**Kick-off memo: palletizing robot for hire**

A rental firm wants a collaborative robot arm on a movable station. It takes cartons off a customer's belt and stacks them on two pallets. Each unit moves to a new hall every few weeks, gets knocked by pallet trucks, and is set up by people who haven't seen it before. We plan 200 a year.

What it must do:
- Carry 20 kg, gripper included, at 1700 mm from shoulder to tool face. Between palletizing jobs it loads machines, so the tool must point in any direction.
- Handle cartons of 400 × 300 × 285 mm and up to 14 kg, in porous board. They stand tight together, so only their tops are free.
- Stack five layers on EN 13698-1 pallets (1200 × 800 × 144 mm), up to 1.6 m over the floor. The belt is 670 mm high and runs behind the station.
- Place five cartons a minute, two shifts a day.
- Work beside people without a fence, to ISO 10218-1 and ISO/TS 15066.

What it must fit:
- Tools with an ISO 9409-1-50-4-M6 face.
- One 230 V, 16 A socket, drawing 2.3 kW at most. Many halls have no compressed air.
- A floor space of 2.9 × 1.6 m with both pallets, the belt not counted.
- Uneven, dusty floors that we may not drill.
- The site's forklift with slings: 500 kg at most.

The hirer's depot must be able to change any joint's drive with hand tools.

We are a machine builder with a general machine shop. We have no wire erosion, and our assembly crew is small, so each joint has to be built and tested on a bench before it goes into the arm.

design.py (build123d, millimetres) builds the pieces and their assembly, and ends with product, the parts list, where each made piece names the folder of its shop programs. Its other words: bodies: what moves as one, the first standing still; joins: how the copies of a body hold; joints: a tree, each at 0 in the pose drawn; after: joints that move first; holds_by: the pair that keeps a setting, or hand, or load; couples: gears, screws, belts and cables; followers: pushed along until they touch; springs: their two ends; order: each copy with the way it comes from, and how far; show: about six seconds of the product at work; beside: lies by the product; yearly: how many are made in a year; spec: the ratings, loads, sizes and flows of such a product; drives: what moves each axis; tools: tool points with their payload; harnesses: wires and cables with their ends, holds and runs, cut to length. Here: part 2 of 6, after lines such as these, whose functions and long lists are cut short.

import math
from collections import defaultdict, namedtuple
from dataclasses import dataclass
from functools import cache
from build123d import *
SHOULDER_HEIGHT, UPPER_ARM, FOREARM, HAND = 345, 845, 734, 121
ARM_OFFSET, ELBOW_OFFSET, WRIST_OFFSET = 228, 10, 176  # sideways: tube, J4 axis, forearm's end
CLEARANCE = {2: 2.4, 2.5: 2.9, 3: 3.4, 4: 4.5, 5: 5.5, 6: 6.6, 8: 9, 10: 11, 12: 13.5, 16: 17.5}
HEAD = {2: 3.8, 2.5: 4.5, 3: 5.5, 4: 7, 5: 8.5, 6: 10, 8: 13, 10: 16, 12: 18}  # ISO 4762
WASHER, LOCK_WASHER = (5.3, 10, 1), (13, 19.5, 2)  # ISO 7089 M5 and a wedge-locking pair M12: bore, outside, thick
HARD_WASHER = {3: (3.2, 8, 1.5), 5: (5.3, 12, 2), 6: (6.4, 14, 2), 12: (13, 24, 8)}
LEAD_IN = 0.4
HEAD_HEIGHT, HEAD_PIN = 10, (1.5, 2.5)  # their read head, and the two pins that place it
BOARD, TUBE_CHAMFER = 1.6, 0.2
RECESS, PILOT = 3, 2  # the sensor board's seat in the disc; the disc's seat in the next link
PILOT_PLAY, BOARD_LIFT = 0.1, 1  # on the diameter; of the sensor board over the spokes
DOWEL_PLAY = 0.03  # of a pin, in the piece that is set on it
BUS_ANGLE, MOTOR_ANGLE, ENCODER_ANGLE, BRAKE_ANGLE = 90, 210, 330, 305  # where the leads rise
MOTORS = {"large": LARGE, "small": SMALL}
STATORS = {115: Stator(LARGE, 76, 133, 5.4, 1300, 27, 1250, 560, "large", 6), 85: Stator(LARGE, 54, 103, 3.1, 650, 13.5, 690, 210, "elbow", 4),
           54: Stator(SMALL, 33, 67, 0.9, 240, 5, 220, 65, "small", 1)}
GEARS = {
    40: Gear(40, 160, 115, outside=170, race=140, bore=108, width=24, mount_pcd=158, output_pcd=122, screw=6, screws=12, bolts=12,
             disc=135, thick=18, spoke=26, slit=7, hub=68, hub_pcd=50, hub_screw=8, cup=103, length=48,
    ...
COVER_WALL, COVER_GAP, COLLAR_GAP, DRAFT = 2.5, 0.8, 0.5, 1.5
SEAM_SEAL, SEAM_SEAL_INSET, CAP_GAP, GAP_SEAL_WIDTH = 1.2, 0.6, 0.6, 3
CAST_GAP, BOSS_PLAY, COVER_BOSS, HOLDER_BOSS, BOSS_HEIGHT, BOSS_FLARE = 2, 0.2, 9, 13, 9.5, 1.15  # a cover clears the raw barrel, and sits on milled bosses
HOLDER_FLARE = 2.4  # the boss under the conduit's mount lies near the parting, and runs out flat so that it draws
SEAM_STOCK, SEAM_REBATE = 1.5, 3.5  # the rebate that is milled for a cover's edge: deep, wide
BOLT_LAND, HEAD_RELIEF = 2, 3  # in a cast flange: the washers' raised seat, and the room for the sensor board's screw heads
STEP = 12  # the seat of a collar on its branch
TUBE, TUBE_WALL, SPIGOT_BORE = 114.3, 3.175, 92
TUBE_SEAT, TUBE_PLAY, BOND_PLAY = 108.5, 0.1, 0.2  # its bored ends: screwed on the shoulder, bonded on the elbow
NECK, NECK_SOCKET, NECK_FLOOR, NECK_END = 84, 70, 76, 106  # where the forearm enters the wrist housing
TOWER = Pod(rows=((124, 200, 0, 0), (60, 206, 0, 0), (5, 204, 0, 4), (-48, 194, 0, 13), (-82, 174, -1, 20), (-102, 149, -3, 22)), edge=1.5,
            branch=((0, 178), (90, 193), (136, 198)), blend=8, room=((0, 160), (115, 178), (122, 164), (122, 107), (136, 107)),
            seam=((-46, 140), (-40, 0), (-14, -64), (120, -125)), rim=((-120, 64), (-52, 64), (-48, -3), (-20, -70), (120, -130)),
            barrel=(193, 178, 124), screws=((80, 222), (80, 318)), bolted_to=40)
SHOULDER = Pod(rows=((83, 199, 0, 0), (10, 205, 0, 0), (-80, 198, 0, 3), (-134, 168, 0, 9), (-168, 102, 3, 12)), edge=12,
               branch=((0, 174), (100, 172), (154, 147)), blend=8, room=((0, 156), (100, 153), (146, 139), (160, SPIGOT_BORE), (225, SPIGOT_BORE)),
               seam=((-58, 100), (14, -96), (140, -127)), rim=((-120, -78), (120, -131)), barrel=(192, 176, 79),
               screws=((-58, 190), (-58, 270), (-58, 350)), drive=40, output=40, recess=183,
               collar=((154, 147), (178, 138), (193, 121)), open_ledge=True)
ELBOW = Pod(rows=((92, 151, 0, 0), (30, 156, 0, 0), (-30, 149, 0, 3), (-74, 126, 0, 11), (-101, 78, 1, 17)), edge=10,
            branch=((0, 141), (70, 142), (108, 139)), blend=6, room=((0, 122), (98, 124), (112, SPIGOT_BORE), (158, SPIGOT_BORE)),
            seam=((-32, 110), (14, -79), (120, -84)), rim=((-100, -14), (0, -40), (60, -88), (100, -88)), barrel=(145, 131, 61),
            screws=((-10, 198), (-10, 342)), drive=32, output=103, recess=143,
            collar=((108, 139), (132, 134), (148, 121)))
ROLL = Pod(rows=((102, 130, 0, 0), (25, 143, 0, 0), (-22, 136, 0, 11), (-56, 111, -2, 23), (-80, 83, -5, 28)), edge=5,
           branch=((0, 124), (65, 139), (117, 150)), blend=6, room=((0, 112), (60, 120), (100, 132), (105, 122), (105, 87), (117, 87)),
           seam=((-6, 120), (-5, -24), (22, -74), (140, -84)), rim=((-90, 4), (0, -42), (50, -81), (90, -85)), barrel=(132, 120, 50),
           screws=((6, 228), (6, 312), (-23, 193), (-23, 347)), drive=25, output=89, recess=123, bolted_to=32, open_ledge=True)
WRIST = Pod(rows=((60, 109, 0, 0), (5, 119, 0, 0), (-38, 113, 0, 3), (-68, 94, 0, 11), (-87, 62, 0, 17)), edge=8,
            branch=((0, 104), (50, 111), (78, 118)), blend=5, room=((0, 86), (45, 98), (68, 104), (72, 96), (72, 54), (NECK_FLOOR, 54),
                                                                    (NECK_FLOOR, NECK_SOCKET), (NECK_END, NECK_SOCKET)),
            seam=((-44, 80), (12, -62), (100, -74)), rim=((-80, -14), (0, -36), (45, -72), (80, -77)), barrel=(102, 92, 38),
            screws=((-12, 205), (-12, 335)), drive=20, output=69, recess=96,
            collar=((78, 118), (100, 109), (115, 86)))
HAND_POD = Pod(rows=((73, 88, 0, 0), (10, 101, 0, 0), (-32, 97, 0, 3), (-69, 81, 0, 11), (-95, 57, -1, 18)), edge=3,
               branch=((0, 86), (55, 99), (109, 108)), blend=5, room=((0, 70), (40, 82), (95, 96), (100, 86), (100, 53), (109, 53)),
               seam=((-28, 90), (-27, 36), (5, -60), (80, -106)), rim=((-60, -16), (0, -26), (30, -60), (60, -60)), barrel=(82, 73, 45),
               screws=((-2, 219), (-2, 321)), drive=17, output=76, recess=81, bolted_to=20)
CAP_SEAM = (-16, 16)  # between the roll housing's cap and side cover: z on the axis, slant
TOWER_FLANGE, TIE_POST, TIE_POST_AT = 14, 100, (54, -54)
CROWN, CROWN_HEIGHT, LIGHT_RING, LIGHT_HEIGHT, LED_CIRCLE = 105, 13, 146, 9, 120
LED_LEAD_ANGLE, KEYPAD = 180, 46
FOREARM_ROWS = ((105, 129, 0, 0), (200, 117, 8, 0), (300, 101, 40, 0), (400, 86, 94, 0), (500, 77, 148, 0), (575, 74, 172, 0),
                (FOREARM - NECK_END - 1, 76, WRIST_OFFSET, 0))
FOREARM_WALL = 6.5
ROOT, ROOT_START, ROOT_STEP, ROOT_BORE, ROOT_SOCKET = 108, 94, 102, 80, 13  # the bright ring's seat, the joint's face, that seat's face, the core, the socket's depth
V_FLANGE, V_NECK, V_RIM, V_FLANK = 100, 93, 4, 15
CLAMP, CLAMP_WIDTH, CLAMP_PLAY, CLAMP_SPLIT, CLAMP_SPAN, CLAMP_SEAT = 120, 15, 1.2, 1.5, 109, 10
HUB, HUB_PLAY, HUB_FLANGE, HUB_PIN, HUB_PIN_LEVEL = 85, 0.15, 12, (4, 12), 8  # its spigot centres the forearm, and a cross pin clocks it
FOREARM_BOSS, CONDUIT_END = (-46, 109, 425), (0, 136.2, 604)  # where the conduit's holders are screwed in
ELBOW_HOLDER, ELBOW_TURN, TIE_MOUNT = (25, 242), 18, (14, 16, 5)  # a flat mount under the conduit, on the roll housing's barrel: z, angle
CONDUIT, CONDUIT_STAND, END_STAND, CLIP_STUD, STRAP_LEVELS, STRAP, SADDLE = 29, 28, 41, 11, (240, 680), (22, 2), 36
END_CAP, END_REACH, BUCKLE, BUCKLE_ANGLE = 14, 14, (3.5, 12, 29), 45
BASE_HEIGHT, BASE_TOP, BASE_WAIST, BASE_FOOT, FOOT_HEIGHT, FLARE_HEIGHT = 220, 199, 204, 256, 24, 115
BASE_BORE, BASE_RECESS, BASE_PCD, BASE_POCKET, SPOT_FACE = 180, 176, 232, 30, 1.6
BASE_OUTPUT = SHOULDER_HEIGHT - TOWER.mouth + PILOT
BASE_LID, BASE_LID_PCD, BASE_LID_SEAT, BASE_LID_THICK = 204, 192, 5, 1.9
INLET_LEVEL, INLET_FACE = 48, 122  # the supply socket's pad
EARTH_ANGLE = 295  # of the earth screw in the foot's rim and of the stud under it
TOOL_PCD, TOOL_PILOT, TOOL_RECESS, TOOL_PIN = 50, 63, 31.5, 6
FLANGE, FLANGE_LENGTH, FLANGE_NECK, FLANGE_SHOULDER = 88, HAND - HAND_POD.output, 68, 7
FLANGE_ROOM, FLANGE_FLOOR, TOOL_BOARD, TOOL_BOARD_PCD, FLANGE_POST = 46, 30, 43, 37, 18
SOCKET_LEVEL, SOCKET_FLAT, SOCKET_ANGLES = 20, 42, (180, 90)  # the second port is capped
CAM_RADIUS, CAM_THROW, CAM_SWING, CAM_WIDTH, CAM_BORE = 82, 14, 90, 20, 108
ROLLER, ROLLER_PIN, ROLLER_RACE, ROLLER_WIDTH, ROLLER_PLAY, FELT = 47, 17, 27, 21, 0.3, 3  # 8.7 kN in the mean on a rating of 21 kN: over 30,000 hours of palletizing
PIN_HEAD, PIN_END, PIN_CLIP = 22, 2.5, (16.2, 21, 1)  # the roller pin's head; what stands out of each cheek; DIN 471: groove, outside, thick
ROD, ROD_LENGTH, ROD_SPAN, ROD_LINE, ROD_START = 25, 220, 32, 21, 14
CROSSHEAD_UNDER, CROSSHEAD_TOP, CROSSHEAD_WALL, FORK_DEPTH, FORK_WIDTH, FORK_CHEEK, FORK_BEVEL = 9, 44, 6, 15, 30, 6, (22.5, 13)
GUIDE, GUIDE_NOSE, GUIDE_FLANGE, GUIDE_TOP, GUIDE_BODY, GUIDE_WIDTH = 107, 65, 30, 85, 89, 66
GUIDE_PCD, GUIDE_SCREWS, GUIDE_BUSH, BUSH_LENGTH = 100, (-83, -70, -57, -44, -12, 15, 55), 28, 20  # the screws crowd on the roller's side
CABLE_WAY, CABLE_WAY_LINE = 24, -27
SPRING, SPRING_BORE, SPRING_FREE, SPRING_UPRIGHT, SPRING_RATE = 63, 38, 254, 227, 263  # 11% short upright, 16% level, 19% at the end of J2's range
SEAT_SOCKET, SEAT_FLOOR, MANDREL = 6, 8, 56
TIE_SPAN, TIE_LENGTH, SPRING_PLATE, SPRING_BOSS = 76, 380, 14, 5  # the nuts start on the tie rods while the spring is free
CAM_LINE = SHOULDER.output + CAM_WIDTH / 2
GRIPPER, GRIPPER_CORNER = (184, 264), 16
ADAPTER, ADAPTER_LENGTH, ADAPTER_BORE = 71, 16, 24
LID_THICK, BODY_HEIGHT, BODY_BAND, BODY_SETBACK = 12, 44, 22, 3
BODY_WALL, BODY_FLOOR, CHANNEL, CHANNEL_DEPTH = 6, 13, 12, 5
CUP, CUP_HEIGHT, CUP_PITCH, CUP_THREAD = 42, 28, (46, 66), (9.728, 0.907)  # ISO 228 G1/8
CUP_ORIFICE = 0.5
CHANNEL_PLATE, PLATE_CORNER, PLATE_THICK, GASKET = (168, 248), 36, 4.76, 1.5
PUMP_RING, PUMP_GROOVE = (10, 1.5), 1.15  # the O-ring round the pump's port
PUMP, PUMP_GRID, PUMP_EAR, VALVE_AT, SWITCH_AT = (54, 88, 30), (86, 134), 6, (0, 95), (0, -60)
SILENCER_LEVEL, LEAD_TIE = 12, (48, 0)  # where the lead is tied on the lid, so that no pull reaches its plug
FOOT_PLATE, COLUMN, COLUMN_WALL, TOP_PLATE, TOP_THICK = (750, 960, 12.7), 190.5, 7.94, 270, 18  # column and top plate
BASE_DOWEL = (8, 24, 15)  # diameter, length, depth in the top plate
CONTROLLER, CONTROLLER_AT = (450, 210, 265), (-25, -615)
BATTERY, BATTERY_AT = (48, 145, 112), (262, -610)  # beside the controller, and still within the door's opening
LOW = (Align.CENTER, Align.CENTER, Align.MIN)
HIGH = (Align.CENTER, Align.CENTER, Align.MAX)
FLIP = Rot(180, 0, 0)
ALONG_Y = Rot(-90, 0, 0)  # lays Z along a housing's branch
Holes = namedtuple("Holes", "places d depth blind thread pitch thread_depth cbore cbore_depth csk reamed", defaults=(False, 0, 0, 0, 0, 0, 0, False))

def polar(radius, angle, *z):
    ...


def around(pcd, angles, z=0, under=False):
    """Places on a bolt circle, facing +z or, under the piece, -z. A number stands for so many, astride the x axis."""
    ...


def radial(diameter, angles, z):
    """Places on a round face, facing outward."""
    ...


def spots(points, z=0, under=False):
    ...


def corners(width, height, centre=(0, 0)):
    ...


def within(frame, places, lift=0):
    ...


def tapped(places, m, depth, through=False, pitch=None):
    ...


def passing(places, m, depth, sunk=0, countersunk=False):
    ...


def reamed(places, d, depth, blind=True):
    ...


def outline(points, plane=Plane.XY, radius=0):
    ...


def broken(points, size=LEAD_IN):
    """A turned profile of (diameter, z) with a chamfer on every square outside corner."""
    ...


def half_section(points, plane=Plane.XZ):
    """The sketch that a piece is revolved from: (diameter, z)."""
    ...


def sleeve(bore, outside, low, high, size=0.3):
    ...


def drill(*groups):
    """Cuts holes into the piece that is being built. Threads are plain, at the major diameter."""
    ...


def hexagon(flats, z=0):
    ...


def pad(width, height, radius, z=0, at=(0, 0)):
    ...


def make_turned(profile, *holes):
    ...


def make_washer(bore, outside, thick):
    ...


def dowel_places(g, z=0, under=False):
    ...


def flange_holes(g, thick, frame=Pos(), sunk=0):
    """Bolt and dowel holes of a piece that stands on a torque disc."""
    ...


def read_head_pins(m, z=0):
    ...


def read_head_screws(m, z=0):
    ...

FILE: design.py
def make_read_head(name):
    m = MOTORS[name]
    with BuildPart() as head:
        for height, span in ((2, 68), (HEAD_HEIGHT, 30)):
            section = [(m.encoder + 1, 0), (m.brake, 0), (m.brake, -height), (m.encoder + 1, -height)]
            revolve(half_section(section, Plane.XZ.rotated((0, 0, ENCODER_ANGLE - span / 2))), Axis.Z, span)
        with Locations(*read_head_pins(m)):
            Cylinder(HEAD_PIN[0] / 2, HEAD_PIN[1], align=HIGH)
        drill(passing(read_head_screws(m, -2), 2, 2))
    return head.part


def make_stator(stator):
    m, bore = STATORS[stator].motor, STATORS[stator].bore
    front = [(bore, 0), (bore + 3, 0), (bore + 3, m.winding), (stator - 3, m.winding), (stator - 3, 0), (stator, 0)]
    return make_turned(broken(front + [(d, -m.stack - z) for d, z in reversed(front)]))


def gauge_places(g):
    flank = math.sqrt(((g.hub + g.recess - 1) / 4) ** 2 - (g.spoke / 2 + 2) ** 2)
    return [Rot(0, 0, turn) * Pos(flank, g.spoke / 2, -RECESS) for turn in (0, 180)]


def make_gauge():
    """A foil bridge on a spoke's flank; its tail rises to the sensor board."""
    with BuildPart() as gauge:
        with Locations((0, 0, BOARD_LIFT)):
            Box(2.4, 0.2, 8, align=(Align.CENTER, Align.MIN, Align.MAX))
    return gauge.part


# ================================================================ the skin


def even(rows, count=14):
    """Rows at even steps, on curves through the given ones that never overshoot them."""
    steps = [math.dist(a[:2], b[:2]) for a, b in zip(rows, rows[1:])]
    rates = [[(v - u) / h for u, v in zip(a, b)] for a, b, h in zip(rows, rows[1:], steps)]
    slopes = [rates[0], *([2 * p * q / (p + q) if p * q > 0 else 0 for p, q in zip(a, b)] for a, b in zip(rates, rates[1:]))]
    slopes.append([2 * p - q for p, q in zip(rates[-1], slopes[-1])])
    out = []
    for i in range(count):
        s, k = i * sum(steps) / (count - 1), 0
        while k < len(steps) - 1 and s > steps[k]:
            s, k = s - steps[k], k + 1
        t, h = s / steps[k], steps[k]
        out.append([(1 + 2 * t) * (1 - t) ** 2 * a + t * (1 - t) ** 2 * h * p + t * t * (3 - 2 * t) * b + t * t * (t - 1) * h * q
                    for a, b, p, q in zip(rows[k], rows[k + 1], slopes[k], slopes[k + 1])])
    return out


def row_place(row):
    z, _, y, slant = row
    return Pos(0, y, z) * Rot(-slant, 0, 0)


def lofted(rows):
    return Solid.make_loft([row_place(row) * Rot(0, 0, -90) * Wire.make_circle(row[1] / 2) for row in rows])


@cache
def barrel_body(pod, inset=0):
    """A housing's barrel, or what lies deeper than inset under its skin."""
    rows = even(pod.rows)
    if inset:
        near = [(rows[max(k - 1, 0)], rows[min(k + 1, len(rows) - 1)]) for k in range(len(rows))]
        leans = [math.atan2((a[1] - b[1]) / 2, a[0] - b[0]) for a, b in near]
        sink = inset * (1 - math.sin(leans[-1]))
        rows = [(z + inset * math.sin(lean) + sink * (k / (len(rows) - 1)) ** 6 + (k == 0) * 2, d - 2 * inset * math.cos(lean), y, slant)
                for k, ((z, d, y, slant), lean) in enumerate(zip(rows, leans))]
    return lofted(rows)


def branch_body(rows):
    with BuildPart() as branch:
        with BuildSketch(Plane.YZ):
            with BuildLine():
                curve = ThreePointArc(*[(y, d / 2) for y, d in rows])
                Polyline(curve @ 1, (rows[-1][0], 0), (rows[0][0], 0), curve @ 0)
            make_face()
        revolve(axis=Axis.Y)
    return branch.part


def about_branch(rows):
    """The sketch that is revolved about Y for rows of (y, diameter)."""
    return outline([(rows[0][0], 0), *[(y, d / 2) for y, d in rows], (rows[-1][0], 0)], Plane.YZ)


@cache
def skin(pod):
    with BuildPart() as body:
        add(barrel_body(pod))
        add(branch_body(pod.branch))
        barrel = body.faces().filter_by(GeomType.BSPLINE).sort_by(SortBy.AREA)[-1]
        flat = [edge for face in body.faces().filter_by(GeomType.PLANE) for edge in face.edges()]
        fillet([edge for edge in barrel.edges() if edge not in flat and (edge @ 0.5).Y > 0], pod.blend)
    return body.part


def beyond(line, radius, grow=0):
    """All that lies on the branch's side of a line of (y, z), with draft from the parting at x = 0."""
    with BuildPart() as block:
        with BuildSketch(Plane.YZ) as sketch:
            with BuildLine():
                Polyline((line[0][0], 200), *line, (260, line[-1][1] - 1), (260, 200), close=True)
            make_face()
            bends = [v for v in sketch.vertices() if any(math.dist((v.X, v.Y), p) < 0.01 for p in line[1:-1])]
            if bends:
                fillet(bends, radius)
            if grow:
                offset(amount=grow, kind=Kind.INTERSECTION)
        extrude(amount=115, both=True, taper=DRAFT)
    return block.part


def seam_block(pod, grow=0):
    return beyond(pod.seam, pod.rows[0][1] / 6, grow)


def seam_rebate(pod):
    """What is milled off the raw seam, for the cover's edge and its tape."""
    with BuildPart() as rebate:
        add(seam_block(pod, 2 * SEAM_STOCK))
        add(seam_block(pod), mode=Mode.SUBTRACT)
        add(barrel_body(pod, SEAM_REBATE), mode=Mode.SUBTRACT)
    return rebate.part


def spigot(pod):
    return {SHOULDER: TUBE_SEAT - TUBE_PLAY, ELBOW: TUBE_SEAT - BOND_PLAY, WRIST: NECK}[pod]


def branch_end(pod):
    """Rows of the machined end of a branch that carries a collar."""
    outside = spigot(pod)
    return [(pod.shoulder - 1, pod.step), (pod.shoulder + STEP, pod.step), (pod.shoulder + STEP, outside), (pod.end - 1, outside), (pod.end, outside - 2)]


def cover_bosses(pod):
    """The places of the milled seats under a cover's screws, and their diameters."""
    return [(place, COVER_BOSS) for place in cover_screws(pod, -COVER_WALL - BOSS_PLAY)] + ([(holder_boss(), HOLDER_BOSS)] if pod is ROLL else [])


@cache
def housing_outside(pod, stock=0):
    """The casting shows round its branch; the rest of its barrel steps back under the cover. Seam and bosses are cast with stock."""
    outside, _, nose = pod.barrel
    with BuildPart() as hidden:
        with Locations((0, 0, nose)):
            Cylinder(outside / 2, 320, align=HIGH, rotation=(0, 0, -90))
        add(barrel_body(pod, COVER_WALL + CAST_GAP), mode=Mode.INTERSECT)
        add(beyond(pod.rim, 8), mode=Mode.INTERSECT)
    with BuildPart() as body:
        add(skin(pod))
        add(seam_block(pod, SEAM_STOCK), mode=Mode.INTERSECT)
        if not stock:
            add(seam_rebate(pod), mode=Mode.SUBTRACT)
        add(hidden.part)
        for place, seat in cover_bosses(pod):
            flare = HOLDER_FLARE if seat == HOLDER_BOSS else BOSS_FLARE
            with Locations(place * Pos(0, 0, stock)):
                Cone(seat / 2 + flare * BOSS_HEIGHT, seat / 2 - flare * stock, BOSS_HEIGHT + stock, align=HIGH)
        if pod.branch[0][1] / 2 > pod.mouth:
            split(bisect_by=Plane.XY.offset(pod.mouth), keep=Keep.BOTTOM)
        if pod.collar:
            revolve(about_branch(branch_end(pod)), Axis.Y)
    return body.part


def flange_bore(g, thick):
    """Through a cast flange, from the torque disc's face: pilot, relief and bore, all milled in one set-up."""
    return [(g.disc + 2 * LEAD_IN, -PILOT), (g.disc, LEAD_IN - PILOT), (g.disc, 0), (g.recess, 0), (g.recess, HEAD_RELIEF), (g.passage, HEAD_RELIEF), (g.passage, thick + 1)]


def bolt_land(g, thick):
    """The raised ring on a cast flange's back, which is milled flat for the washers."""
    return [(g.passage, thick - BOLT_LAND - 1), (g.land + BOLT_LAND + 1, thick - BOLT_LAND - 1), (g.land, thick), (g.passage, thick)]


def flanges(pod):
    """Where a housing is bolted to a torque disc: the gear, the disc's face and the flange's thickness."""
    found = [(GEARS[pod.bolted_to], branch_face(pod), branch_flange(pod))] if pod.bolted_to else []
    return found + [(GEARS[40], Pos(0, 0, TOWER.mouth - PILOT) * FLIP, TOWER_FLANGE - PILOT + BOLT_LAND)] * (pod is TOWER)


def mouth_profile(pod):
    """What is open toward the barrel's mouth: the seat of a drive, or the bore of the tower's own flange."""
    if pod is TOWER:
        return [(GEARS[40].passage, pod.mouth - TOWER_FLANGE - 1), (GEARS[40].passage, pod.mouth)]
    g = pod.gear
    return [(g.pilot, pod.ledge - g.ring - 1), (g.pilot, pod.ledge), (pod.recess, pod.ledge), (pod.recess, pod.mouth + 1)]


@cache
def housing_room(pod):
    """The cored room in a housing."""
    outside, inside, _ = pod.barrel
    floor = mouth_profile(pod)[0][1] + 1
    with BuildPart() as barrel:
        with Locations((0, 0, floor)):
            Cylinder(inside / 2, 320, align=HIGH, rotation=(0, 0, -90))
        add(barrel_body(pod, COVER_WALL + max((outside - inside) / 2, CAST_GAP + 4)), mode=Mode.INTERSECT)
    with BuildPart() as room:
        revolve(about_branch(pod.room), Axis.Y)
        if pod.drive:
            with Locations((0, 0, floor)):
                Cylinder(pod.recess / 2 + 5, pod.gear.ring if pod.open_ledge else 80, align=LOW, rotation=(0, 0, -90), mode=Mode.SUBTRACT)
        add(barrel.part)
    return room.part


def on_barrel(pod, z, angle, lift=0):
    """A place on the skin, square to it."""
    way = Vector(polar(1, angle, 0))
    point, normal = max(barrel_body(pod).find_intersection_points(Axis((0, 0, z), way)), key=lambda hit: hit[0].dot(way))
    return Location(Plane(point, x_dir=Vector(0, 0, 1).cross(normal), z_dir=normal)) * Pos(0, 0, lift)


def cover_screws(pod, lift=0):
    return [on_barrel(pod, z, angle, lift) for z, angle in pod.screws]


def collar_screws(pod, diameter=None, angles=(83, 277, 97, 263)):
    return within(ALONG_Y, radial(diameter or pod.collar[0][1] - 0.6, angles, pod.shoulder + STEP / 2))


def tube_screws(pod, diameter, start=0):
    """From the tube's end. At the shoulder, where it comes off for the balancer's service, two rows draw it down on the spigot, and leave no play."""
    if pod is ELBOW:
        return radial(diameter, [22.5 + 45 * k for k in range(8)], start + 10)
    return radial(diameter, range(0, 360, 30), start + 9) + radial(diameter, range(15, 360, 30), start + 17)


def neck_screws(diameter):
    return within(ALONG_Y, radial(diameter, range(0, 360, 60), NECK_END - 8))


def guide_screws(z):
    return around(GUIDE_PCD, [turn for angle in GUIDE_SCREWS for turn in (angle, 180 - angle)], z)


def branch_face(pod):
    """Where the torque disc of the joint before meets this branch."""
    return Pos(0, pod.end - PILOT, 0) * Rot(90, 0, 0)


def branch_flange(pod):
    return pod.end - PILOT - pod.room[-2][0] + BOLT_LAND


def holder_boss():
    return on_barrel(ROLL, *ELBOW_HOLDER, -COVER_WALL - 2 * BOSS_PLAY)


def housing_holes(pod):
    """Holes along the barrel, along the branch, and across them."""
    branch, across = [], [tapped(cover_screws(pod, -COVER_WALL - BOSS_PLAY), 3, 7)._replace(depth=13, blind=False)]
    if pod is TOWER:
        g, face, thick = flanges(pod)[1]
        barrel = flange_holes(g, thick, face)
    else:
        g = pod.gear
        barrel = [tapped(around(g.mount_pcd, g.screws, pod.ledge), g.screw, g.ring - 2 * (not pod.open_ledge), through=pod.open_ledge)]
        if pod is HAND_POD:  # its wall begins right under these holes
            barrel = [barrel[0]._replace(depth=g.ring - 1.2)]
    if pod.bolted_to:
        branch = flange_holes(GEARS[pod.bolted_to], branch_flange(pod), branch_face(pod))
    if pod is TOWER:
        branch.append(tapped(within(ALONG_Y, spots([TIE_POST_AT], pod.end)), 6, TOWER_FLANGE, through=True))
    if pod.collar:
        across.append(tapped(collar_screws(pod, pod.step), 3, 7 if pod is WRIST else 8))
    if pod in (SHOULDER, ELBOW):
        across.append(tapped(within(ALONG_Y, tube_screws(pod, spigot(pod), pod.shoulder + STEP)), 5, 9, through=True))
    if pod is SHOULDER:
        branch = [tapped(within(ALONG_Y, guide_screws(pod.end)), 4, 11)]
    if pod is ROLL:
        across.append(tapped([holder_boss()], 6, 10, through=True))
    if pod is WRIST:
        across.append(passing(neck_screws(NECK), 5, 8, countersunk=True))
    return barrel, branch, across


def key_holes(pod):
    """Holes in the far wall, through which the branch's bolts and their key go in."""
    g = GEARS[pod.bolted_to]
    places = within(Pos(0, -pod.barrel[0] / 2, 0) * Rot(90, 0, 0), around(g.output_pcd, g.bolts))
    return Holes([p for p in places if p.position.Z > -g.output_pcd / 4], HEAD[g.screw] + 1.5, pod.barrel[0] / 2)


def make_housing(pod):
    mouth = mouth_profile(pod)
    with BuildPart() as housing:
        add(housing_outside(pod))
        add(housing_room(pod), mode=Mode.SUBTRACT)
        revolve(half_section([(0, mouth[0][1]), *mouth, (0, mouth[-1][1])], Plane.YZ), Axis.Z, mode=Mode.SUBTRACT)
        for g, face, thick in flanges(pod):
            bore = flange_bore(g, thick)
            with Locations(face * Rot(0, 0, 90)):
                add(make_turned(bolt_land(g, thick)))
                add(make_turned([(0, bore[0][1]), *bore, (0, bore[-1][1])]), mode=Mode.SUBTRACT)
        if pod.bolted_to and pod.drive:
            drill(key_holes(pod))
        for holes in housing_holes(pod):
            drill(*holes)
    return housing.part


def crown(inset=0):
    """The dome that stands in the tower's light ring."""
    radius = CROWN / 2 - inset
    with BuildPart() as dome:
        with BuildSketch(Plane.XZ):
            with BuildLine():
                top = Spline((10, CROWN_HEIGHT - inset), (radius - 0.5, LIGHT_HEIGHT - inset), tangents=((1, 0), (1, -0.2)))
                Polyline(top @ 1, (radius, -1 - inset), (0, -1 - inset), (0, CROWN_HEIGHT - inset), top @ 0)
            make_face()
        revolve(axis=Axis.Z)
    return end_place(TOWER) * dome.part


@cache
def cover_face(pod, inset=0):
    """The body under a cover's outer face or, a wall deeper, its inner one."""
    with BuildPart() as body:
        add(barrel_body(pod, inset))
        if pod.edge > inset + 1:
            fillet(body.faces().filter_by(GeomType.PLANE).sort_by(Axis.Z)[0].edges(), pod.edge - inset)
        if pod is TOWER:
            add(crown(inset))
    return body.part


def end_place(pod):
    return row_place(pod.rows[-1]) * FLIP


def cover_holes(pod, screws=slice(None)):
    leads = {TOWER: [Holes(within(end_place(TOWER), around(LED_CIRCLE, [LED_LEAD_ANGLE])), 10, 5)], HAND_POD: [Holes([end_place(pod)], 12, 5)]}
    if pod is ROLL and not screws.start:
        leads[ROLL] = [passing([on_barrel(pod, *ELBOW_HOLDER)], 6, COVER_WALL + 1)]
    return [passing(cover_screws(pod)[screws], 3, COVER_WALL + 1, countersunk=True), *leads.get(pod, [])]


@cache
def make_cover(pod):
    with BuildPart() as cover:
        add(cover_face(pod))
        add(cover_face(pod, COVER_WALL), mode=Mode.SUBTRACT)
        add(seam_block(pod, COVER_GAP), mode=Mode.SUBTRACT)
        drill(*cover_holes(pod))
    return cover.part


def cap_seam(cap):
    return Plane(Pos(0, 0, CAP_SEAM[0]) * Rot(-CAP_SEAM[1], 0, 0)).offset(-CAP_GAP / 2 if cap else CAP_GAP / 2)


def make_roll_cover(cap=False):
    with BuildPart() as cover:
        add(make_cover(ROLL))
        split(bisect_by=cap_seam(cap), keep=Keep.BOTTOM if cap else Keep.TOP)
    return cover.part


@cache
def seal_layer(pod):
    """The part of a cover's wall on whose edge its foam tape lies."""
    with BuildPart() as layer:
        add(cover_face(pod, SEAM_SEAL_INSET))
        add(cover_face(pod, COVER_WALL), mode=Mode.SUBTRACT)
        split(bisect_by=Plane.XY.offset(pod.mouth - 0.6), keep=Keep.BOTTOM)
    return layer.part


def make_seam_seal(pod):
    with BuildPart() as seal:
        add(seal_layer(pod))
        add(seam_block(pod, SEAM_SEAL), mode=Mode.INTERSECT)
        add(seam_block(pod), mode=Mode.SUBTRACT)
    return seal.part


def make_cap_seal():
    with BuildPart() as seal:
        add(seal_layer(ROLL))
        split(bisect_by=cap_seam(cap=False), keep=Keep.BOTTOM)
        split(bisect_by=cap_seam(cap=False).offset(-1.5 * CAP_GAP))
        add(seam_block(ROLL, SEAM_SEAL), mode=Mode.SUBTRACT)
    return seal.part


def gap_seal_thick(pod):
    return 1 if pod is ROLL else 1.5


def make_gap_seal(pod):
    """A foam ring with a sliding film, in the gap at a housing's mouth."""
    outside = pod.rows[0][1] - 1
    return make_washer(outside - 2 * GAP_SEAL_WIDTH, outside, gap_seal_thick(pod))


def make_keypad():
    """The five keys for hand guiding, on the hand housing's end."""
    with BuildPart() as keypad:
        Cylinder(KEYPAD / 2, 0.8, align=LOW)
        with BuildSketch(Plane.XY.offset(0.8)):
            Circle(KEYPAD / 2 - 2)
            Circle(9, mode=Mode.SUBTRACT)
            for turn in (45, -45):
                Rectangle(KEYPAD, 2, rotation=turn, mode=Mode.SUBTRACT)
            Circle(7)
        extrude(amount=1)
    return keypad.part


def collar_face(pod, inner=False):
    """The body under a collar's outer or inner face; its ends are coned for draft."""
    (y0, d0), (y1, d1), (y2, d2) = pod.collar
    seat, bore = pod.step / 2 + 0.03, (FOREARM_ROWS[-1][1] + 5 if pod is WRIST else TUBE + 1.5) / 2
    with BuildPart() as body:
        with BuildSketch(Plane.YZ):
            with BuildLine():
                if inner:
                    curve = ThreePointArc((y0 + STEP + 0.5, seat), (y1, d1 / 2 - 3), (y2 - 1, bore))
                    Polyline(curve @ 1, (y2 + 1, bore), (y2 + 12, 0), (y0 - 12, 0), (y0 - 0.5, seat), curve @ 0)
                else:
                    curve = ThreePointArc((y0 + 0.9, d0 / 2), (y1, d1 / 2), (y2, d2 / 2))
                    Polyline(curve @ 1, (y2 + 8, 0), (y0 - 8, 0), curve @ 0)
            make_face()
        revolve(axis=Axis.Y)
    return body.part


def collar_holes(pod):
    return passing(collar_screws(pod)[:2], 3, 5, countersunk=True)


def make_collar_half(pod):
    with BuildPart() as collar:
        add(collar_face(pod))
        add(collar_face(pod, inner=True), mode=Mode.SUBTRACT)
        split(bisect_by=Plane.YZ.offset(COLLAR_GAP / 2))
        drill(collar_holes(pod))
    return collar.part


# ================================================================ base, tube, forearm and flange


@cache
def base_outside():
    with BuildPart() as base:
        with BuildSketch(Plane.XZ) as section:
            with BuildLine():
                Polyline((0, 0), (BASE_FOOT / 2, 0), (BASE_FOOT / 2, FOOT_HEIGHT), (BASE_FOOT / 2 - 6, FOOT_HEIGHT + 2),
                         (BASE_WAIST / 2, FLARE_HEIGHT), (BASE_TOP / 2, BASE_HEIGHT), (0, BASE_HEIGHT), close=True)
            make_face()
            fillet(section.vertices().filter_by_position(Axis.Y, FLARE_HEIGHT - 1, FLARE_HEIGHT + 1), 200)
        revolve(axis=Axis.Z)
        with BuildSketch(Plane.XY.offset(FOOT_HEIGHT + SPOT_FACE)):  # pockets for the four bolts
            with PolarLocations(BASE_PCD / 2 + 13, 4, 45):
                RectangleRounded(50, BASE_POCKET, 11)
        extrude(amount=FLARE_HEIGHT - FOOT_HEIGHT + 20, taper=-1.1, mode=Mode.SUBTRACT)
        extrude(pad(44, 40, 6, FOOT_HEIGHT - 4, (0, 19.3 - INLET_FACE)), 52, taper=DRAFT)  # for the supply socket
    return base.part


def base_bore():
    g = GEARS[40]
    ledge = BASE_OUTPUT + g.ledge
    return [(BASE_LID + 1, 0), (BASE_LID + 1, BASE_LID_SEAT), (BASE_BORE, BASE_LID_SEAT), (BASE_BORE, ledge - g.ring - 8), (BASE_BORE - 16, ledge - g.ring),
            (g.pilot, ledge - g.ring), (g.pilot, ledge), (BASE_RECESS, ledge), (BASE_RECESS, BASE_HEIGHT)]


def inlet_place():
    return Pos(0, -INLET_FACE, INLET_LEVEL) * Rot(90 - DRAFT, 0, 0)


def base_holes():
    """From above, from below, and across."""
    g = GEARS[40]
    return ([tapped(around(g.mount_pcd, g.screws, BASE_OUTPUT + g.ledge), g.screw, g.ring, through=True),
             Holes(around(BASE_PCD, 4, FLARE_HEIGHT), HARD_WASHER[12][1] + 1, FLARE_HEIGHT - FOOT_HEIGHT)],
            [passing(around(BASE_PCD, 4, under=True), 12, FOOT_HEIGHT), reamed(around(BASE_PCD, (0, 180), under=True), BASE_DOWEL[0] + DOWEL_PLAY, 12),
             tapped(around(BASE_LID_PCD, (20, 110, 200, 290), BASE_LID_SEAT, under=True), 4, 8)],
            [tapped([inlet_place()], 20, 12, pitch=1.5)._replace(depth=36, blind=False), tapped(radial(BASE_FOOT, [EARTH_ANGLE], FOOT_HEIGHT / 2), 6, 11)])


def make_base():
    with BuildPart() as base:
        add(base_outside())
        revolve(half_section([(0, 0), *base_bore(), (0, BASE_HEIGHT)]), Axis.Z, mode=Mode.SUBTRACT)
        for holes in base_holes():
            drill(*holes)
    return base.part


def make_base_lid():
    with BuildPart() as lid:
        Cylinder(BASE_LID / 2, BASE_LID_THICK, align=LOW)
        with PolarLocations(BASE_LID_PCD / 2, 4, 20):
            Hole(CLEARANCE[4] / 2)
    return lid.part


TUBE_START = SHOULDER.shoulder + STEP
TUBE_LENGTH = UPPER_ARM - ELBOW.shoulder - STEP - TUBE_START
TUBE_ENDS = {SHOULDER: Pos(), ELBOW: Pos(0, 0, TUBE_LENGTH) * FLIP}  # z into the tube


def tube_seat_depth(pod):
    return pod.end - pod.shoulder - STEP + 1


def arm_tube_holes(pod):
    return passing(within(TUBE_ENDS[pod], tube_screws(pod, TUBE)), 5, TUBE_WALL + 1)


def make_arm_tube():
    with BuildPart() as tube:
        Cylinder(TUBE / 2, TUBE_LENGTH, align=LOW)
        Hole(TUBE / 2 - TUBE_WALL)
        for pod, end in TUBE_ENDS.items():
            seat = [(0, 0), (TUBE_SEAT + 2 * LEAD_IN, 0), (TUBE_SEAT, LEAD_IN), (TUBE_SEAT, tube_seat_depth(pod)), (0, tube_seat_depth(pod))]
            revolve(end * half_section(seat), Axis.Z, mode=Mode.SUBTRACT)
            drill(arm_tube_holes(pod))
    return tube.part


def across(y, z, up):
    """The axes of a housing whose barrel lies across its link, mouth toward -y, and whose branch points up or down the link."""
    return Location(Plane((0, y, z), x_dir=(up, 0, 0), z_dir=(0, -1, 0)))


WRIST_PLACE = across(WRIST_OFFSET, FOREARM, -1)
FOREARM_TIP = FOREARM - NECK_FLOOR

def v_flank(diameter):
    """From the joint's face to the back of a V flange, at that diameter."""
    return V_RIM + (V_FLANGE - diameter) / 2 * math.tan(math.radians(V_FLANK))


@cache
def forearm_outside():
    x, y, z = FOREARM_BOSS
    with BuildPart() as arm:
        add(lofted(even(FOREARM_ROWS)))
        revolve(half_section([(0, ROOT_START), (V_FLANGE, ROOT_START), (V_FLANGE, ROOT_START + V_RIM), (V_NECK, ROOT_START + v_flank(V_NECK)), (V_NECK, ROOT_STEP),
                              (ROOT, ROOT_STEP), (ROOT, FOREARM_ROWS[0][0] + 2), (0, FOREARM_ROWS[0][0] + 2)]), Axis.Z)
        with Locations((0, WRIST_OFFSET, FOREARM_TIP)):
            Cylinder(NECK_SOCKET / 2 - 0.02, NECK_END - NECK_FLOOR + 2, align=HIGH)
        chamfer(arm.faces().sort_by(Axis.Z)[-1].edges(), 1)
        with Locations(Pos(x, y, z) * Rot(0, 90, 0)):
            Cone(10, 13, 8, align=LOW)
    return arm.part


@cache
def forearm_room():
    """It narrows at both ends, inside the flange and inside the spigot."""
    rows = [(z, d - 2 * FOREARM_WALL, y, 0) for z, d, y, _ in even(FOREARM_ROWS, 22)[:-1] if z > ROOT_START + 2 * ROOT_SOCKET]
    ends = ([rows[0], (ROOT_START + ROOT_SOCKET + 5, ROOT_BORE, 0, 0), (ROOT_START - 30, ROOT_BORE, 0, 0)],
            [rows[-1], (FOREARM - NECK_END - 6, 54, WRIST_OFFSET, 0), (FOREARM_TIP + 30, 54, WRIST_OFFSET, 0)])
    with BuildPart() as room:
        add(lofted(rows))
        for end in ends:
            for pair in zip(end, end[1:]):
                add(lofted(pair))
    return room.part


def forearm_holes():
    return [tapped(within(WRIST_PLACE, neck_screws(NECK_SOCKET)), 5, 9, through=True),
            tapped([Pos(FOREARM_BOSS) * Rot(0, -90, 0), Pos(CONDUIT_END) * Rot(90, 0, 0)], 6, 12, through=True)]


def pin_slot():
    """Across the forearm's flange, for the hub's pin; and its depth."""
    return pad(HUB_PIN[0] + 0.03, V_FLANGE - ROOT_BORE, 1.7, ROOT_START, (0, V_NECK / 2)), ROLL.output + HUB_PIN_LEVEL + HUB_PIN[0] / 2 + 0.5 - ROOT_START


def make_forearm():
    floor = ROOT_START + ROOT_SOCKET
    with BuildPart() as arm:
        add(forearm_outside())
        add(forearm_room(), mode=Mode.SUBTRACT)
        revolve(half_section([(0, ROOT_START), (HUB + 1.2, ROOT_START), (HUB, ROOT_START + 0.6), (HUB, floor), (0, floor)]), Axis.Z, mode=Mode.SUBTRACT)
        extrude(*pin_slot(), mode=Mode.SUBTRACT)
        drill(*forearm_holes())
    return arm.part


def forearm_hub_profile():
    g, face, spigot = GEARS[25], ROOT_START - ROLL.output, HUB - HUB_PLAY
    return broken([(g.recess, 0), (g.disc, 0), (g.disc, -PILOT), (V_NECK, -PILOT), (V_NECK, face - v_flank(V_NECK)), (V_FLANGE, face - V_RIM), (V_FLANGE, face),
                   (spigot, face), (spigot, HUB_FLANGE), (g.passage, HUB_FLANGE), (g.passage, HEAD_RELIEF), (g.recess, HEAD_RELIEF)])


def forearm_hub_holes():
    return [*flange_holes(GEARS[25], HUB_FLANGE), reamed(radial(HUB, [90], HUB_PIN_LEVEL), HUB_PIN[0] - 0.02, (HUB - GEARS[25].passage) / 2 + 1, blind=False)]


def make_forearm_hub():
    return make_turned(forearm_hub_profile(), *forearm_hub_holes())


def clamp_groove():
    """It bears on the flanks only."""
    side = [(d, v_flank(d)) for d in (V_NECK, V_FLANGE + CLAMP_PLAY)]
    return [(d, -z) for d, z in side] + side[::-1]


def clamp_ring():
    return sleeve(V_NECK + CLAMP_PLAY, CLAMP, -CLAMP_WIDTH / 2, CLAMP_WIDTH / 2, LEAD_IN)


def clamp_screws(y):
    return within(ALONG_Y, around(CLAMP_SPAN, (0, 180), y))


def clamp_holes(threaded):
    split_face = [place * FLIP for place in clamp_screws(CLAMP_SPLIT / 2)]
    return tapped(split_face, 5, 11) if threaded else passing(split_face, 5, CLAMP_SEAT)


def clamp_notches():
    """The seats of the screws' heads, open to the side."""
    with BuildSketch(Plane.ZX.offset(CLAMP_SEAT)) as notches:
        with GridLocations(0, CLAMP_SPAN + HEAD[5], 1, 2):
            SlotCenterToCenter(HEAD[5], HEAD[5] + 0.5, rotation=90)
    return notches.sketch


def make_clamp_half(threaded):
    with BuildPart() as half:
        revolve(half_section(clamp_ring()), Axis.Z)
        revolve(half_section(clamp_groove()), Axis.Z, mode=Mode.SUBTRACT)
        split(bisect_by=Plane.ZX.offset(CLAMP_SPLIT / 2))
        if not threaded:
            extrude(clamp_notches(), CLAMP / 2, mode=Mode.SUBTRACT)
        drill(clamp_holes(threaded))
    return half.part


SHOULDER_RING_TOP = ARM_OFFSET - SHOULDER.output - TOWER.end + PILOT


def shoulder_ring_profile():
    """The bright band at J2, with a neck that reaches in to the cam."""
    g, top = GEARS[40], SHOULDER_RING_TOP
    band, rim = SHOULDER.mouth + 1 - SHOULDER.output, SHOULDER.rows[0][1]
    return broken([(g.passage - 4, CAM_WIDTH - 4), (CAM_BORE - 0.1, CAM_WIDTH - 4), (CAM_BORE - 0.1, CAM_WIDTH), (g.disc, CAM_WIDTH), (g.disc, band), (rim, band),
                   (rim, top - PILOT - 0.2), (g.disc - PILOT_PLAY, top - PILOT - 0.2), (g.disc - PILOT_PLAY, top), (g.passage - 4, top)])


def shoulder_ring_holes():
    g, top = GEARS[40], SHOULDER_RING_TOP
    return [passing(around(g.output_pcd, g.bolts, top), g.screw, top - CAM_WIDTH), reamed(dowel_places(g, top), g.screw + DOWEL_PLAY, top - CAM_WIDTH, blind=False)]


def make_shoulder_ring():
    return make_turned(shoulder_ring_profile(), *shoulder_ring_holes())


def joint_ring_profile(pod):
    """The bright band over a joint's gap."""
    if pod is ROLL:
        hub, band, top = (z - pod.output for z in (ROOT_STEP, pod.mouth + 0.6, FOREARM_ROWS[0][0]))
        return broken([(ROOT + 0.1, hub), (CLAMP, hub), (CLAMP, band), (pod.rows[0][1], band), (pod.rows[0][1], top), (ROOT + 0.1, top)], 0.2)
    return sleeve(pod.gear.disc, pod.rows[0][1], pod.mouth + 1 - pod.output, -PILOT, LEAD_IN)


def make_joint_ring(pod):
    return make_turned(joint_ring_profile(pod))


def tower_light_profile():
    return [(CROWN + 0.6, 3), (LED_CIRCLE + 12, 3), (LED_CIRCLE + 12, 0), (LIGHT_RING, 0), (LIGHT_RING, 3.5), (LIGHT_RING - 9, 7),
            (LIGHT_RING - 24, LIGHT_HEIGHT), (CROWN + 0.6, LIGHT_HEIGHT)]


def make_tower_light():
    return make_turned(tower_light_profile())


def flange_light_profile():
    return sleeve(FLANGE_NECK + 5, FLANGE, -PILOT, FLANGE_SHOULDER)


def make_flange_light():
    return make_turned(flange_light_profile())


def tool_flange_profile():
    disc, top = GEARS[17].disc, FLANGE_LENGTH
    return broken([(0, FLANGE_FLOOR), (FLANGE_ROOM, FLANGE_FLOOR), (FLANGE_ROOM, 0), (disc, 0), (disc, -PILOT), (FLANGE_NECK, -PILOT),
                   (FLANGE_NECK, FLANGE_SHOULDER), (FLANGE, FLANGE_SHOULDER), (FLANGE, top - 3), (TOOL_PILOT - 0.02, top - 3), (TOOL_PILOT - 0.02, top),
                   (TOOL_RECESS, top), (TOOL_RECESS, top - 6), (0, top - 6)], 0.6)


def tool_flange_holes():
    """From the tool's side, from the wrist's side, and across."""
    bolts, dowels = flange_holes(GEARS[17], FLANGE_LENGTH, sunk=FLANGE_LENGTH - 12)
    return ([bolts, tapped(around(TOOL_PCD, 4, FLANGE_LENGTH), 6, 10), reamed(around(TOOL_PCD, [0], FLANGE_LENGTH), TOOL_PIN, 8)],
            [dowels, tapped(around(TOOL_BOARD_PCD, (0, 180), FLANGE_FLOOR, under=True), 2, 5)],
            [tapped(radial(2 * SOCKET_FLAT, SOCKET_ANGLES, SOCKET_LEVEL), 8, 8, pitch=1)._replace(depth=21, blind=False),
             Holes(radial(FLANGE_NECK, [135], 3.5), 4, 13)])


def make_tool_flange():
    with BuildPart() as flange:
        revolve(half_section(tool_flange_profile()), Axis.Z)
        with Locations(*[Rot(0, 0, angle) * Pos(SOCKET_FLAT + 5, 0, SOCKET_LEVEL - 8) for angle in SOCKET_ANGLES]):
            Box(10, 40, FLANGE_LENGTH, align=LOW, mode=Mode.SUBTRACT)
        for holes in tool_flange_holes():
            drill(*holes)
    return flange.part


def make_tool_board():
    with BuildPart() as board:
        Cylinder(TOOL_BOARD / 2, BOARD, align=LOW)
        with PolarLocations(TOOL_BOARD_PCD / 2, 2):
            Hole(1.1)
    return board.part


def make_socket(thread, reach, flats, barrel, height):
    """A round panel socket, or a fitting like it, screwed in from outside."""
    with BuildPart() as socket:
        extrude(hexagon(flats), height / 3)
        revolve(half_section(broken([(0, -reach), (thread, -reach), (thread, 0.5), (barrel, 1), (barrel, height), (0, height)])), Axis.Z)
    return socket.part


def strapped(grow=0):
    """The section that a strap goes round: the tube and a holder's saddle."""
    reach = Vector(TUBE / 2 + 3, SADDLE / 2)
    touch = polar(TUBE / 2, math.degrees(math.atan2(reach.Y, reach.X) + math.acos(TUBE / 2 / reach.length)))
    with BuildSketch() as section:
        with BuildLine():
            back = ThreePointArc(touch, (-TUBE / 2, 0), (touch[0], -touch[1]))
            Polyline(back @ 1, (reach.X, -reach.Y), reach, back @ 0)
        make_face()
        if grow:
            offset(amount=grow)
    return section.sketch


def make_strap():
    with BuildPart() as strap:
        extrude(strapped(STRAP[1]), STRAP[0] / 2, both=True)
        with PolarLocations(TUBE / 2 + BUCKLE[0] / 2 + 0.5, 1, BUCKLE_ANGLE):
            Box(*BUCKLE)
        with PolarLocations(TUBE / 2 + BUCKLE[0] / 2 + STRAP[1] + 0.5, 1, BUCKLE_ANGLE):
            Box(BUCKLE[0], BUCKLE[1] / 2, STRAP[0] + 1, mode=Mode.SUBTRACT)
        extrude(strapped(), STRAP[0], both=True, mode=Mode.SUBTRACT)
    return strap.part


def make_conduit_holder(strap):
    """A clip for the conduit, which runs along Z, on a saddle for the tube or on a stud."""
    foot = TUBE / 2 if strap else 0
    with BuildPart() as holder:
        with BuildSketch():
            with Locations((foot + CONDUIT_STAND / 2, 0)):
                Rectangle(CONDUIT_STAND, 16)
            with Locations((foot + CONDUIT_STAND, 0)):
                Circle(CONDUIT / 2 + 6)
                Circle(CONDUIT / 2, mode=Mode.SUBTRACT)
        extrude(amount=12, both=True)
        if strap:
            with Locations((foot + 3, 0, 0)):
                Box(14, SADDLE, STRAP[0] + 10)
            Cylinder(foot, STRAP[0] + 10, mode=Mode.SUBTRACT)
            add(make_strap(), mode=Mode.SUBTRACT)
        else:
            Cylinder(3, CLIP_STUD, rotation=(0, -90, 0), align=LOW)
    return holder.part


def make_tie_mount():
    """A cable tie goes through its slot and round the conduit, which runs along X."""
    with BuildPart() as mount:
        extrude(pad(*TIE_MOUNT[:2], 2), TIE_MOUNT[2])
        with Locations((0, 0, TIE_MOUNT[2] / 2)):
            Box(8, TIE_MOUNT[1], 2, mode=Mode.SUBTRACT)
        Cylinder(3, CLIP_STUD, align=HIGH)
    return mount.part


def make_conduit_end():
    """The last holder reaches over the wrist's collar: its domed cap closes the conduit, and lets the lead out through a bell mouth."""
    rim, lead = CONDUIT / 2 + 5, ENTRY_CABLES["gripper"] / 2 + 1
    with BuildPart() as end:
        with BuildSketch(Plane.XZ.shift_origin((END_STAND, 0, END_REACH + 8))):
            with BuildLine():
                dome = TangentArc((rim, 0), (lead + 6, END_CAP), tangent=(0, 1))
                Polyline(dome @ 1, (lead + 2, END_CAP), (lead, END_CAP - 3), (lead, END_CAP - 5), (CONDUIT / 2, 0), (CONDUIT / 2, -18), (rim, -18), dome @ 0)
            make_face()
        revolve(axis=Axis((END_STAND, 0, 0), UP))
        Box(END_STAND - CONDUIT / 2 - 2, 16, 24, align=(Align.MIN, Align.CENTER, Align.CENTER))
        Cylinder(3, CLIP_STUD, rotation=(0, -90, 0), align=LOW)
    return end.part


# ================================================================ the balancer


def roller_distance(lean):
    """From J2 to the roller's pin, when the upper arm leans so far from upright."""
    along, aside = polar(CAM_THROW, lean)
    return math.sqrt((CAM_RADIUS + ROLLER / 2) ** 2 - aside ** 2) - along


def cam_outline(stock=0):
    with BuildSketch() as cam:
        with Locations((0, -CAM_THROW)):
            Circle(CAM_RADIUS + stock)
        Circle(CAM_SWING, mode=Mode.INTERSECT)
    return cam.sketch


def cam_holes():
    g = GEARS[40]
    return [passing(around(g.output_pcd, g.bolts, CAM_WIDTH), g.screw, CAM_WIDTH), Holes(dowel_places(g, CAM_WIDTH), g.screw + 0.2, CAM_WIDTH)]


def make_cam():
    with BuildPart() as cam:
        extrude(cam_outline(), CAM_WIDTH)
        Hole(CAM_BORE / 2)
        drill(*cam_holes())
    return cam.part


# The pieces below have z up the arm, and y against the shoulder housing's z.
RODS = [(side * ROD_SPAN / 2, -ROD_LINE) for side in (1, -1)]
TIES = [(side * TIE_SPAN / 2, -ROD_LINE) for side in (1, -1)]
SPRING_AT = (0, -ROD_LINE)
FORK_GAP, FORK_ROOF = ROLLER_WIDTH + ROLLER_PLAY, ROLLER / 2 + FELT - 0.3  # the oil felt presses on the tyre
FORK = ROLLER_WIDTH + 2 * FORK_CHEEK


def crosshead_outline():
    with BuildSketch() as plan:
        with Locations(SPRING_AT):
            SlotCenterToCenter(ROD_SPAN, ROD + 2 * CROSSHEAD_WALL)
        with Locations((0, -CAM_LINE)):
            RectangleRounded(FORK_WIDTH, FORK, 3)
        x, y = polar(ROD / 2 + CROSSHEAD_WALL, -45)
        haunch = [(ROD_SPAN / 2 + x, y - ROD_LINE), (FORK_WIDTH / 2, y - ROD_LINE - x - (ROD_SPAN - FORK_WIDTH) / 2)]
        Polygon(*[(-u, v) for u, v in haunch], *reversed(haunch), align=None)
        fillet([v for v in plan.vertices() if abs(abs(v.X) - FORK_WIDTH / 2) < 0.01 and v.Y > -CAM_LINE], 7)
    return plan.sketch


def crosshead_bevel(beyond=0):
    """The corner that would meet the housing's neck, seen from the side."""
    low, high = Vector(-CAM_LINE - FORK / 2, CROSSHEAD_TOP - FORK_BEVEL[1]), Vector(FORK_BEVEL[0] - CAM_LINE - FORK / 2, CROSSHEAD_TOP)
    along = (high - low).normalized()
    out = Vector(-along.Y, along.X) * FORK_BEVEL[0]
    low, high = low - along * beyond, high + along * beyond
    return outline([low, high, high + out, low + out], Plane.YZ, beyond * 0.7)


def crosshead_pin_hole():
    return reamed([Pos(0, -CAM_LINE - FORK / 2, 0) * Rot(90, 0, 0)], ROLLER_PIN - 0.03, FORK, blind=False)


def rod_seats():
    return reamed(spots(RODS, CROSSHEAD_TOP), ROD - 0.05, CROSSHEAD_TOP - ROD_START, blind=False)


def make_crosshead():
    with BuildPart() as head:
        extrude(crosshead_outline(), CROSSHEAD_TOP)
        extrude(crosshead_outline(), -FORK_DEPTH)
        with Locations((0, FORK / 2 - CAM_LINE, CROSSHEAD_UNDER)):  # clears the main bearing
            Box(90, 40, 30, align=(Align.CENTER, Align.MIN, Align.MAX), mode=Mode.SUBTRACT)
        with Locations((0, -CAM_LINE, FORK_ROOF)):
            Box(90, FORK_GAP, 50, align=HIGH, mode=Mode.SUBTRACT)
        extrude(crosshead_bevel(), FORK_WIDTH, both=True, mode=Mode.SUBTRACT)
        drill(rod_seats(), crosshead_pin_hole())
    return head.part


PIN_FLAT, PIN_GROOVE = CROSSHEAD_UNDER - 0.2, (PIN_CLIP[0], FORK + 0.1, FORK + 0.2 + PIN_CLIP[2])


def roller_pin_profile(stock=0):
    shank = ROLLER_PIN + 2 * stock
    return broken([(0, -PIN_END), (PIN_HEAD, -PIN_END), (PIN_HEAD, 0), (shank, 0), (shank, FORK + PIN_END), (0, FORK + PIN_END)], 0.3)


def make_roller_pin():
    """Head and circlip keep it in the fork. The head's flat lies under the crosshead's body, so that it can't turn"""
    groove, low, high = PIN_GROOVE
    with BuildPart() as pin:
        revolve(half_section(roller_pin_profile()), Axis.Z)
        revolve(half_section(sleeve(groove, PIN_HEAD, low, high, 0)), Axis.Z, mode=Mode.SUBTRACT)
        with Locations((0, PIN_FLAT, 0)):
            Box(PIN_HEAD, PIN_HEAD, PIN_END, align=(Align.CENTER, Align.MIN, Align.MAX), mode=Mode.SUBTRACT)
    return pin.part


def rod_guide_profile():
    return broken([(0, -GUIDE_NOSE), (GUIDE_BODY, -GUIDE_NOSE), (GUIDE_BODY, 0), (GUIDE, 0), (GUIDE, GUIDE_FLANGE), (GUIDE_BODY, GUIDE_FLANGE),
                   (GUIDE_BODY, GUIDE_TOP), (0, GUIDE_TOP)])


def rod_guide_waist(z=0):
    """What is left of the round body on each side of the flange."""
    return pad(GUIDE_WIDTH, GUIDE_WIDTH, 14, z, (0, -GUIDE_WIDTH / 2))


def rod_guide_holes():
    return [passing(guide_screws(GUIDE_FLANGE), 4, GUIDE_FLANGE), reamed(spots(RODS, GUIDE_TOP), GUIDE_BUSH, GUIDE_TOP + GUIDE_NOSE, blind=False),
            Holes(spots([(0, -CABLE_WAY_LINE)], GUIDE_FLANGE), CABLE_WAY, GUIDE_FLANGE), tapped(spots(TIES, GUIDE_FLANGE), 8, 20)]


def make_rod_guide():
    """Its nose reaches down the spigot to the crosshead; the bushes' span takes the roller's offset from the spring."""
    with BuildPart() as guide:
        extrude(rod_guide_waist(-GUIDE_NOSE), GUIDE_NOSE + GUIDE_TOP)
        Cylinder(GUIDE, GUIDE_FLANGE, align=LOW)
        revolve(half_section(rod_guide_profile()), Axis.Z, mode=Mode.INTERSECT)
        drill(*rod_guide_holes())
    return guide.part


def spring_seat_profile():
    return broken([(0, -SEAT_SOCKET), (SPRING - 1, -SEAT_SOCKET), (SPRING - 1, SEAT_FLOOR), (SPRING_BORE - 1, SEAT_FLOOR),
                   (SPRING_BORE - 1, MANDREL - 4), (SPRING_BORE - 5, MANDREL), (0, MANDREL)])


def spring_seat_sockets():
    return reamed(around(ROD_SPAN, (0, 180), -SEAT_SOCKET, under=True), ROD + 0.1, SEAT_SOCKET, blind=False)


def make_spring_seat():
    return make_turned(spring_seat_profile(), spring_seat_sockets())


PLATE_EDGE = SPRING / 2 - ROD_LINE + 3.5  # the wires pass beyond it


def spring_plate_outline():
    with BuildSketch() as plan:
        Circle(GUIDE / 2)
        with Locations((0, PLATE_EDGE)):
            Rectangle(GUIDE, GUIDE, align=(Align.CENTER, Align.MAX), mode=Mode.INTERSECT)
        fillet(plan.vertices().group_by(Axis.Y)[-1], 4)
    return plan.sketch


def make_spring_plate():
    """A boss centres the spring."""
    with BuildPart() as plate:
        extrude(spring_plate_outline(), SPRING_PLATE)
        with Locations(SPRING_AT):
            Cylinder((SPRING_BORE - 1) / 2, SPRING_BOSS, align=HIGH)
        drill(passing(spots(TIES, under=True), 8, SPRING_PLATE))
    return plate.part


# ================================================================ the gripper; z points from the flange to the work

CUPS = [((i - 1.5) * CUP_PITCH[0], (k - 1.5) * CUP_PITCH[1]) for k in range(4) for i in range(4)]
LID_SCREWS = corners(GRIPPER[0] - 24, GRIPPER[1] - 24)
PLATE_SCREWS = corners(CHANNEL_PLATE[0] - 16, 2 * CUP_PITCH[1]) + [(x * side, y * side) for x, y in ((CUP_PITCH[0], 0), (0, CHANNEL_PLATE[1] / 2 - 8)) for side in (1, -1)]
PUMPS = [Pos(x, y) * Rot(0, 0, 180 * (y < 0)) for x, y in corners(*PUMP_GRID)]
PUMP_PORT, PUMP_SCREWS = (0, (CUP_PITCH[1] - PUMP_GRID[1]) / 2), [(0, side * (PUMP[1] / 2 + PUMP_EAR)) for side in (1, -1)]  # each stands over an inner gallery
BODY_DEPTH = BODY_HEIGHT - BODY_FLOOR


def on_pumps(points, z=0, under=False):
    return [place for pump in PUMPS for place in within(pump, spots(points, z, under))]


def adapter_profile():
    """It mates with the ISO 9409-1-50-4-M6 face."""
    return broken([(ADAPTER_BORE, 0), (TOOL_PILOT + PILOT_PLAY, 0), (TOOL_PILOT + PILOT_PLAY, -2.5), (ADAPTER, -2.5), (ADAPTER, ADAPTER_LENGTH),
                   (ADAPTER_BORE, ADAPTER_LENGTH)], 0.6)


def adapter_holes():
    return [passing(around(TOOL_PCD, 4, under=True), 6, ADAPTER_LENGTH), reamed(around(TOOL_PCD, [0], under=True), TOOL_PIN - 0.02, 10),
            tapped(radial(ADAPTER, [90], ADAPTER_LENGTH / 2), 8, 8, pitch=1)._replace(depth=26, blind=False)]


def make_adapter():
    return make_turned(adapter_profile(), *adapter_holes())


def gripper_pocket(z=0):
    with BuildSketch(Plane.XY.offset(z)) as pocket:
        Rectangle(GRIPPER[0] - 2 * BODY_WALL, GRIPPER[1] - 2 * BODY_WALL)
        chamfer(pocket.vertices(), 21)  # leaves the corners for the lid's screws
        fillet(pocket.vertices(), 9)
    return pocket.sketch


def gripper_lid_holes():
    return [passing(around(TOOL_PCD, 4, LID_THICK / 2), 6, LID_THICK / 2), Holes([Pos(0, 0, LID_THICK / 2)], ADAPTER_BORE, LID_THICK / 2),
            tapped(spots(LID_SCREWS, LID_THICK), 4, 7.5)]


def make_gripper_lid():
    with BuildPart() as lid:
        extrude(pad(*GRIPPER, GRIPPER_CORNER), LID_THICK)
        fillet(lid.faces().sort_by(Axis.Z)[0].edges(), 4)
        extrude(gripper_pocket(LID_THICK / 2), LID_THICK / 2, mode=Mode.SUBTRACT)
        drill(*gripper_lid_holes())
    return lid.part


def gripper_channels(z=0):
    """A spine and four galleries join all cups to the pumps."""
    with BuildSketch(Plane.XY.offset(z)) as channels:
        with GridLocations(0, CUP_PITCH[1], 1, 4):
            SlotCenterToCenter(3 * CUP_PITCH[0], CHANNEL)
        Rectangle(CHANNEL, 3 * CUP_PITCH[1])
    return channels.sketch


def gripper_body_holes():
    """From the cups' side, for the silencer, and from inside."""
    return ([tapped(spots(CUPS, BODY_HEIGHT), CUP_THREAD[0], BODY_FLOOR - CHANNEL_DEPTH, through=True, pitch=CUP_THREAD[1]),
             passing(spots(LID_SCREWS, BODY_HEIGHT), 4, BODY_HEIGHT, sunk=BODY_HEIGHT - 24)],
            [tapped([Pos(0, -GRIPPER[1] / 2, SILENCER_LEVEL) * Rot(90, 0, 0)], 12, BODY_WALL, through=True, pitch=1.5)],
            [tapped(spots(PLATE_SCREWS, BODY_DEPTH, under=True), 5, 7.5)])


def gripper_foot(z=0):
    return pad(GRIPPER[0] - 2 * BODY_SETBACK, GRIPPER[1] - 2 * BODY_SETBACK, GRIPPER_CORNER - BODY_SETBACK, z)


def make_gripper_body():
    with BuildPart() as body:
        extrude(pad(*GRIPPER, GRIPPER_CORNER), BODY_BAND)
        extrude(gripper_foot(BODY_BAND), BODY_HEIGHT - BODY_BAND)
        extrude(gripper_pocket(), BODY_DEPTH, mode=Mode.SUBTRACT)
        extrude(gripper_channels(BODY_DEPTH), CHANNEL_DEPTH, mode=Mode.SUBTRACT)
        for holes in gripper_body_holes():
            drill(*holes)
    return body.part


def channel_plate_threads():
    return [tapped(spots([VALVE_AT, SWITCH_AT], PLATE_THICK), 5, PLATE_THICK, through=True), tapped(on_pumps(PUMP_SCREWS, PLATE_THICK), 4, PLATE_THICK, through=True)]


def make_channel_plate():
    with BuildPart() as plate:
        extrude(pad(*CHANNEL_PLATE, PLATE_CORNER), PLATE_THICK)
        drill(passing(spots(PLATE_SCREWS, PLATE_THICK), 5, PLATE_THICK), Holes(on_pumps([PUMP_PORT], PLATE_THICK), 8, PLATE_THICK), *channel_plate_threads())
    return plate.part


def make_gasket():
    with BuildPart() as gasket:
        extrude(pad(*CHANNEL_PLATE, PLATE_CORNER), GASKET)
        drill(Holes(spots(PLATE_SCREWS, GASKET), WASHER[1] + 1, GASKET), Holes(on_pumps([PUMP_PORT], GASKET) + spots([VALVE_AT, SWITCH_AT], GASKET), 8, GASKET))
    return gasket.part


def make_pump():
    with BuildPart() as pump:
        extrude(pad(*PUMP[:2], 8), -PUMP[2])
        extrude(pad(14, PUMP[1] + 4 * PUMP_EAR - 2, 5), -4)
        with Locations(PUMP_PORT):
            add(make_turned(sleeve(PUMP_RING[0] - 0.2, PUMP_RING[0] + 4, -PUMP_GROOVE, 1)), mode=Mode.SUBTRACT)
        drill(passing(spots(PUMP_SCREWS), 4, 4), Holes(spots([PUMP_PORT]), 8, 24), Holes([Pos(0, -PUMP[1] / 2, -20) * Rot(90, 0, 0)], 6, PUMP[1] / 2 + PUMP_PORT[1]))
    return pump.part


def make_cup():
    thread = CUP_THREAD[0]
    return make_turned([(4, -4), (CUP_ORIFICE, -5), (CUP_ORIFICE, -6), (thread, -6), (thread, 0), (17, 0), (17, 6), (22, 8), (CUP - 6, 12), (CUP - 6, 14),
                        (24, 18), (CUP, CUP_HEIGHT - 2), (CUP, CUP_HEIGHT), (CUP - 2, CUP_HEIGHT), (20, 19), (CUP - 11, 13), (4, 8)])


# ================================================================ deck and pedestal

PEDESTAL_BOLTS = corners(FOOT_PLATE[0] - 70, 400) + corners(400, FOOT_PLATE[1] - 130)
CONSOLE_BOLTS = corners(CONTROLLER[0] + 36, CONTROLLER[1] - 70, CONTROLLER_AT)
BATTERY_BOLTS = [(BATTERY_AT[0], BATTERY_AT[1] + side * (BATTERY[1] / 2 + 12.5)) for side in (1, -1)]
DECK_EARTH_AT = (-420, -440)
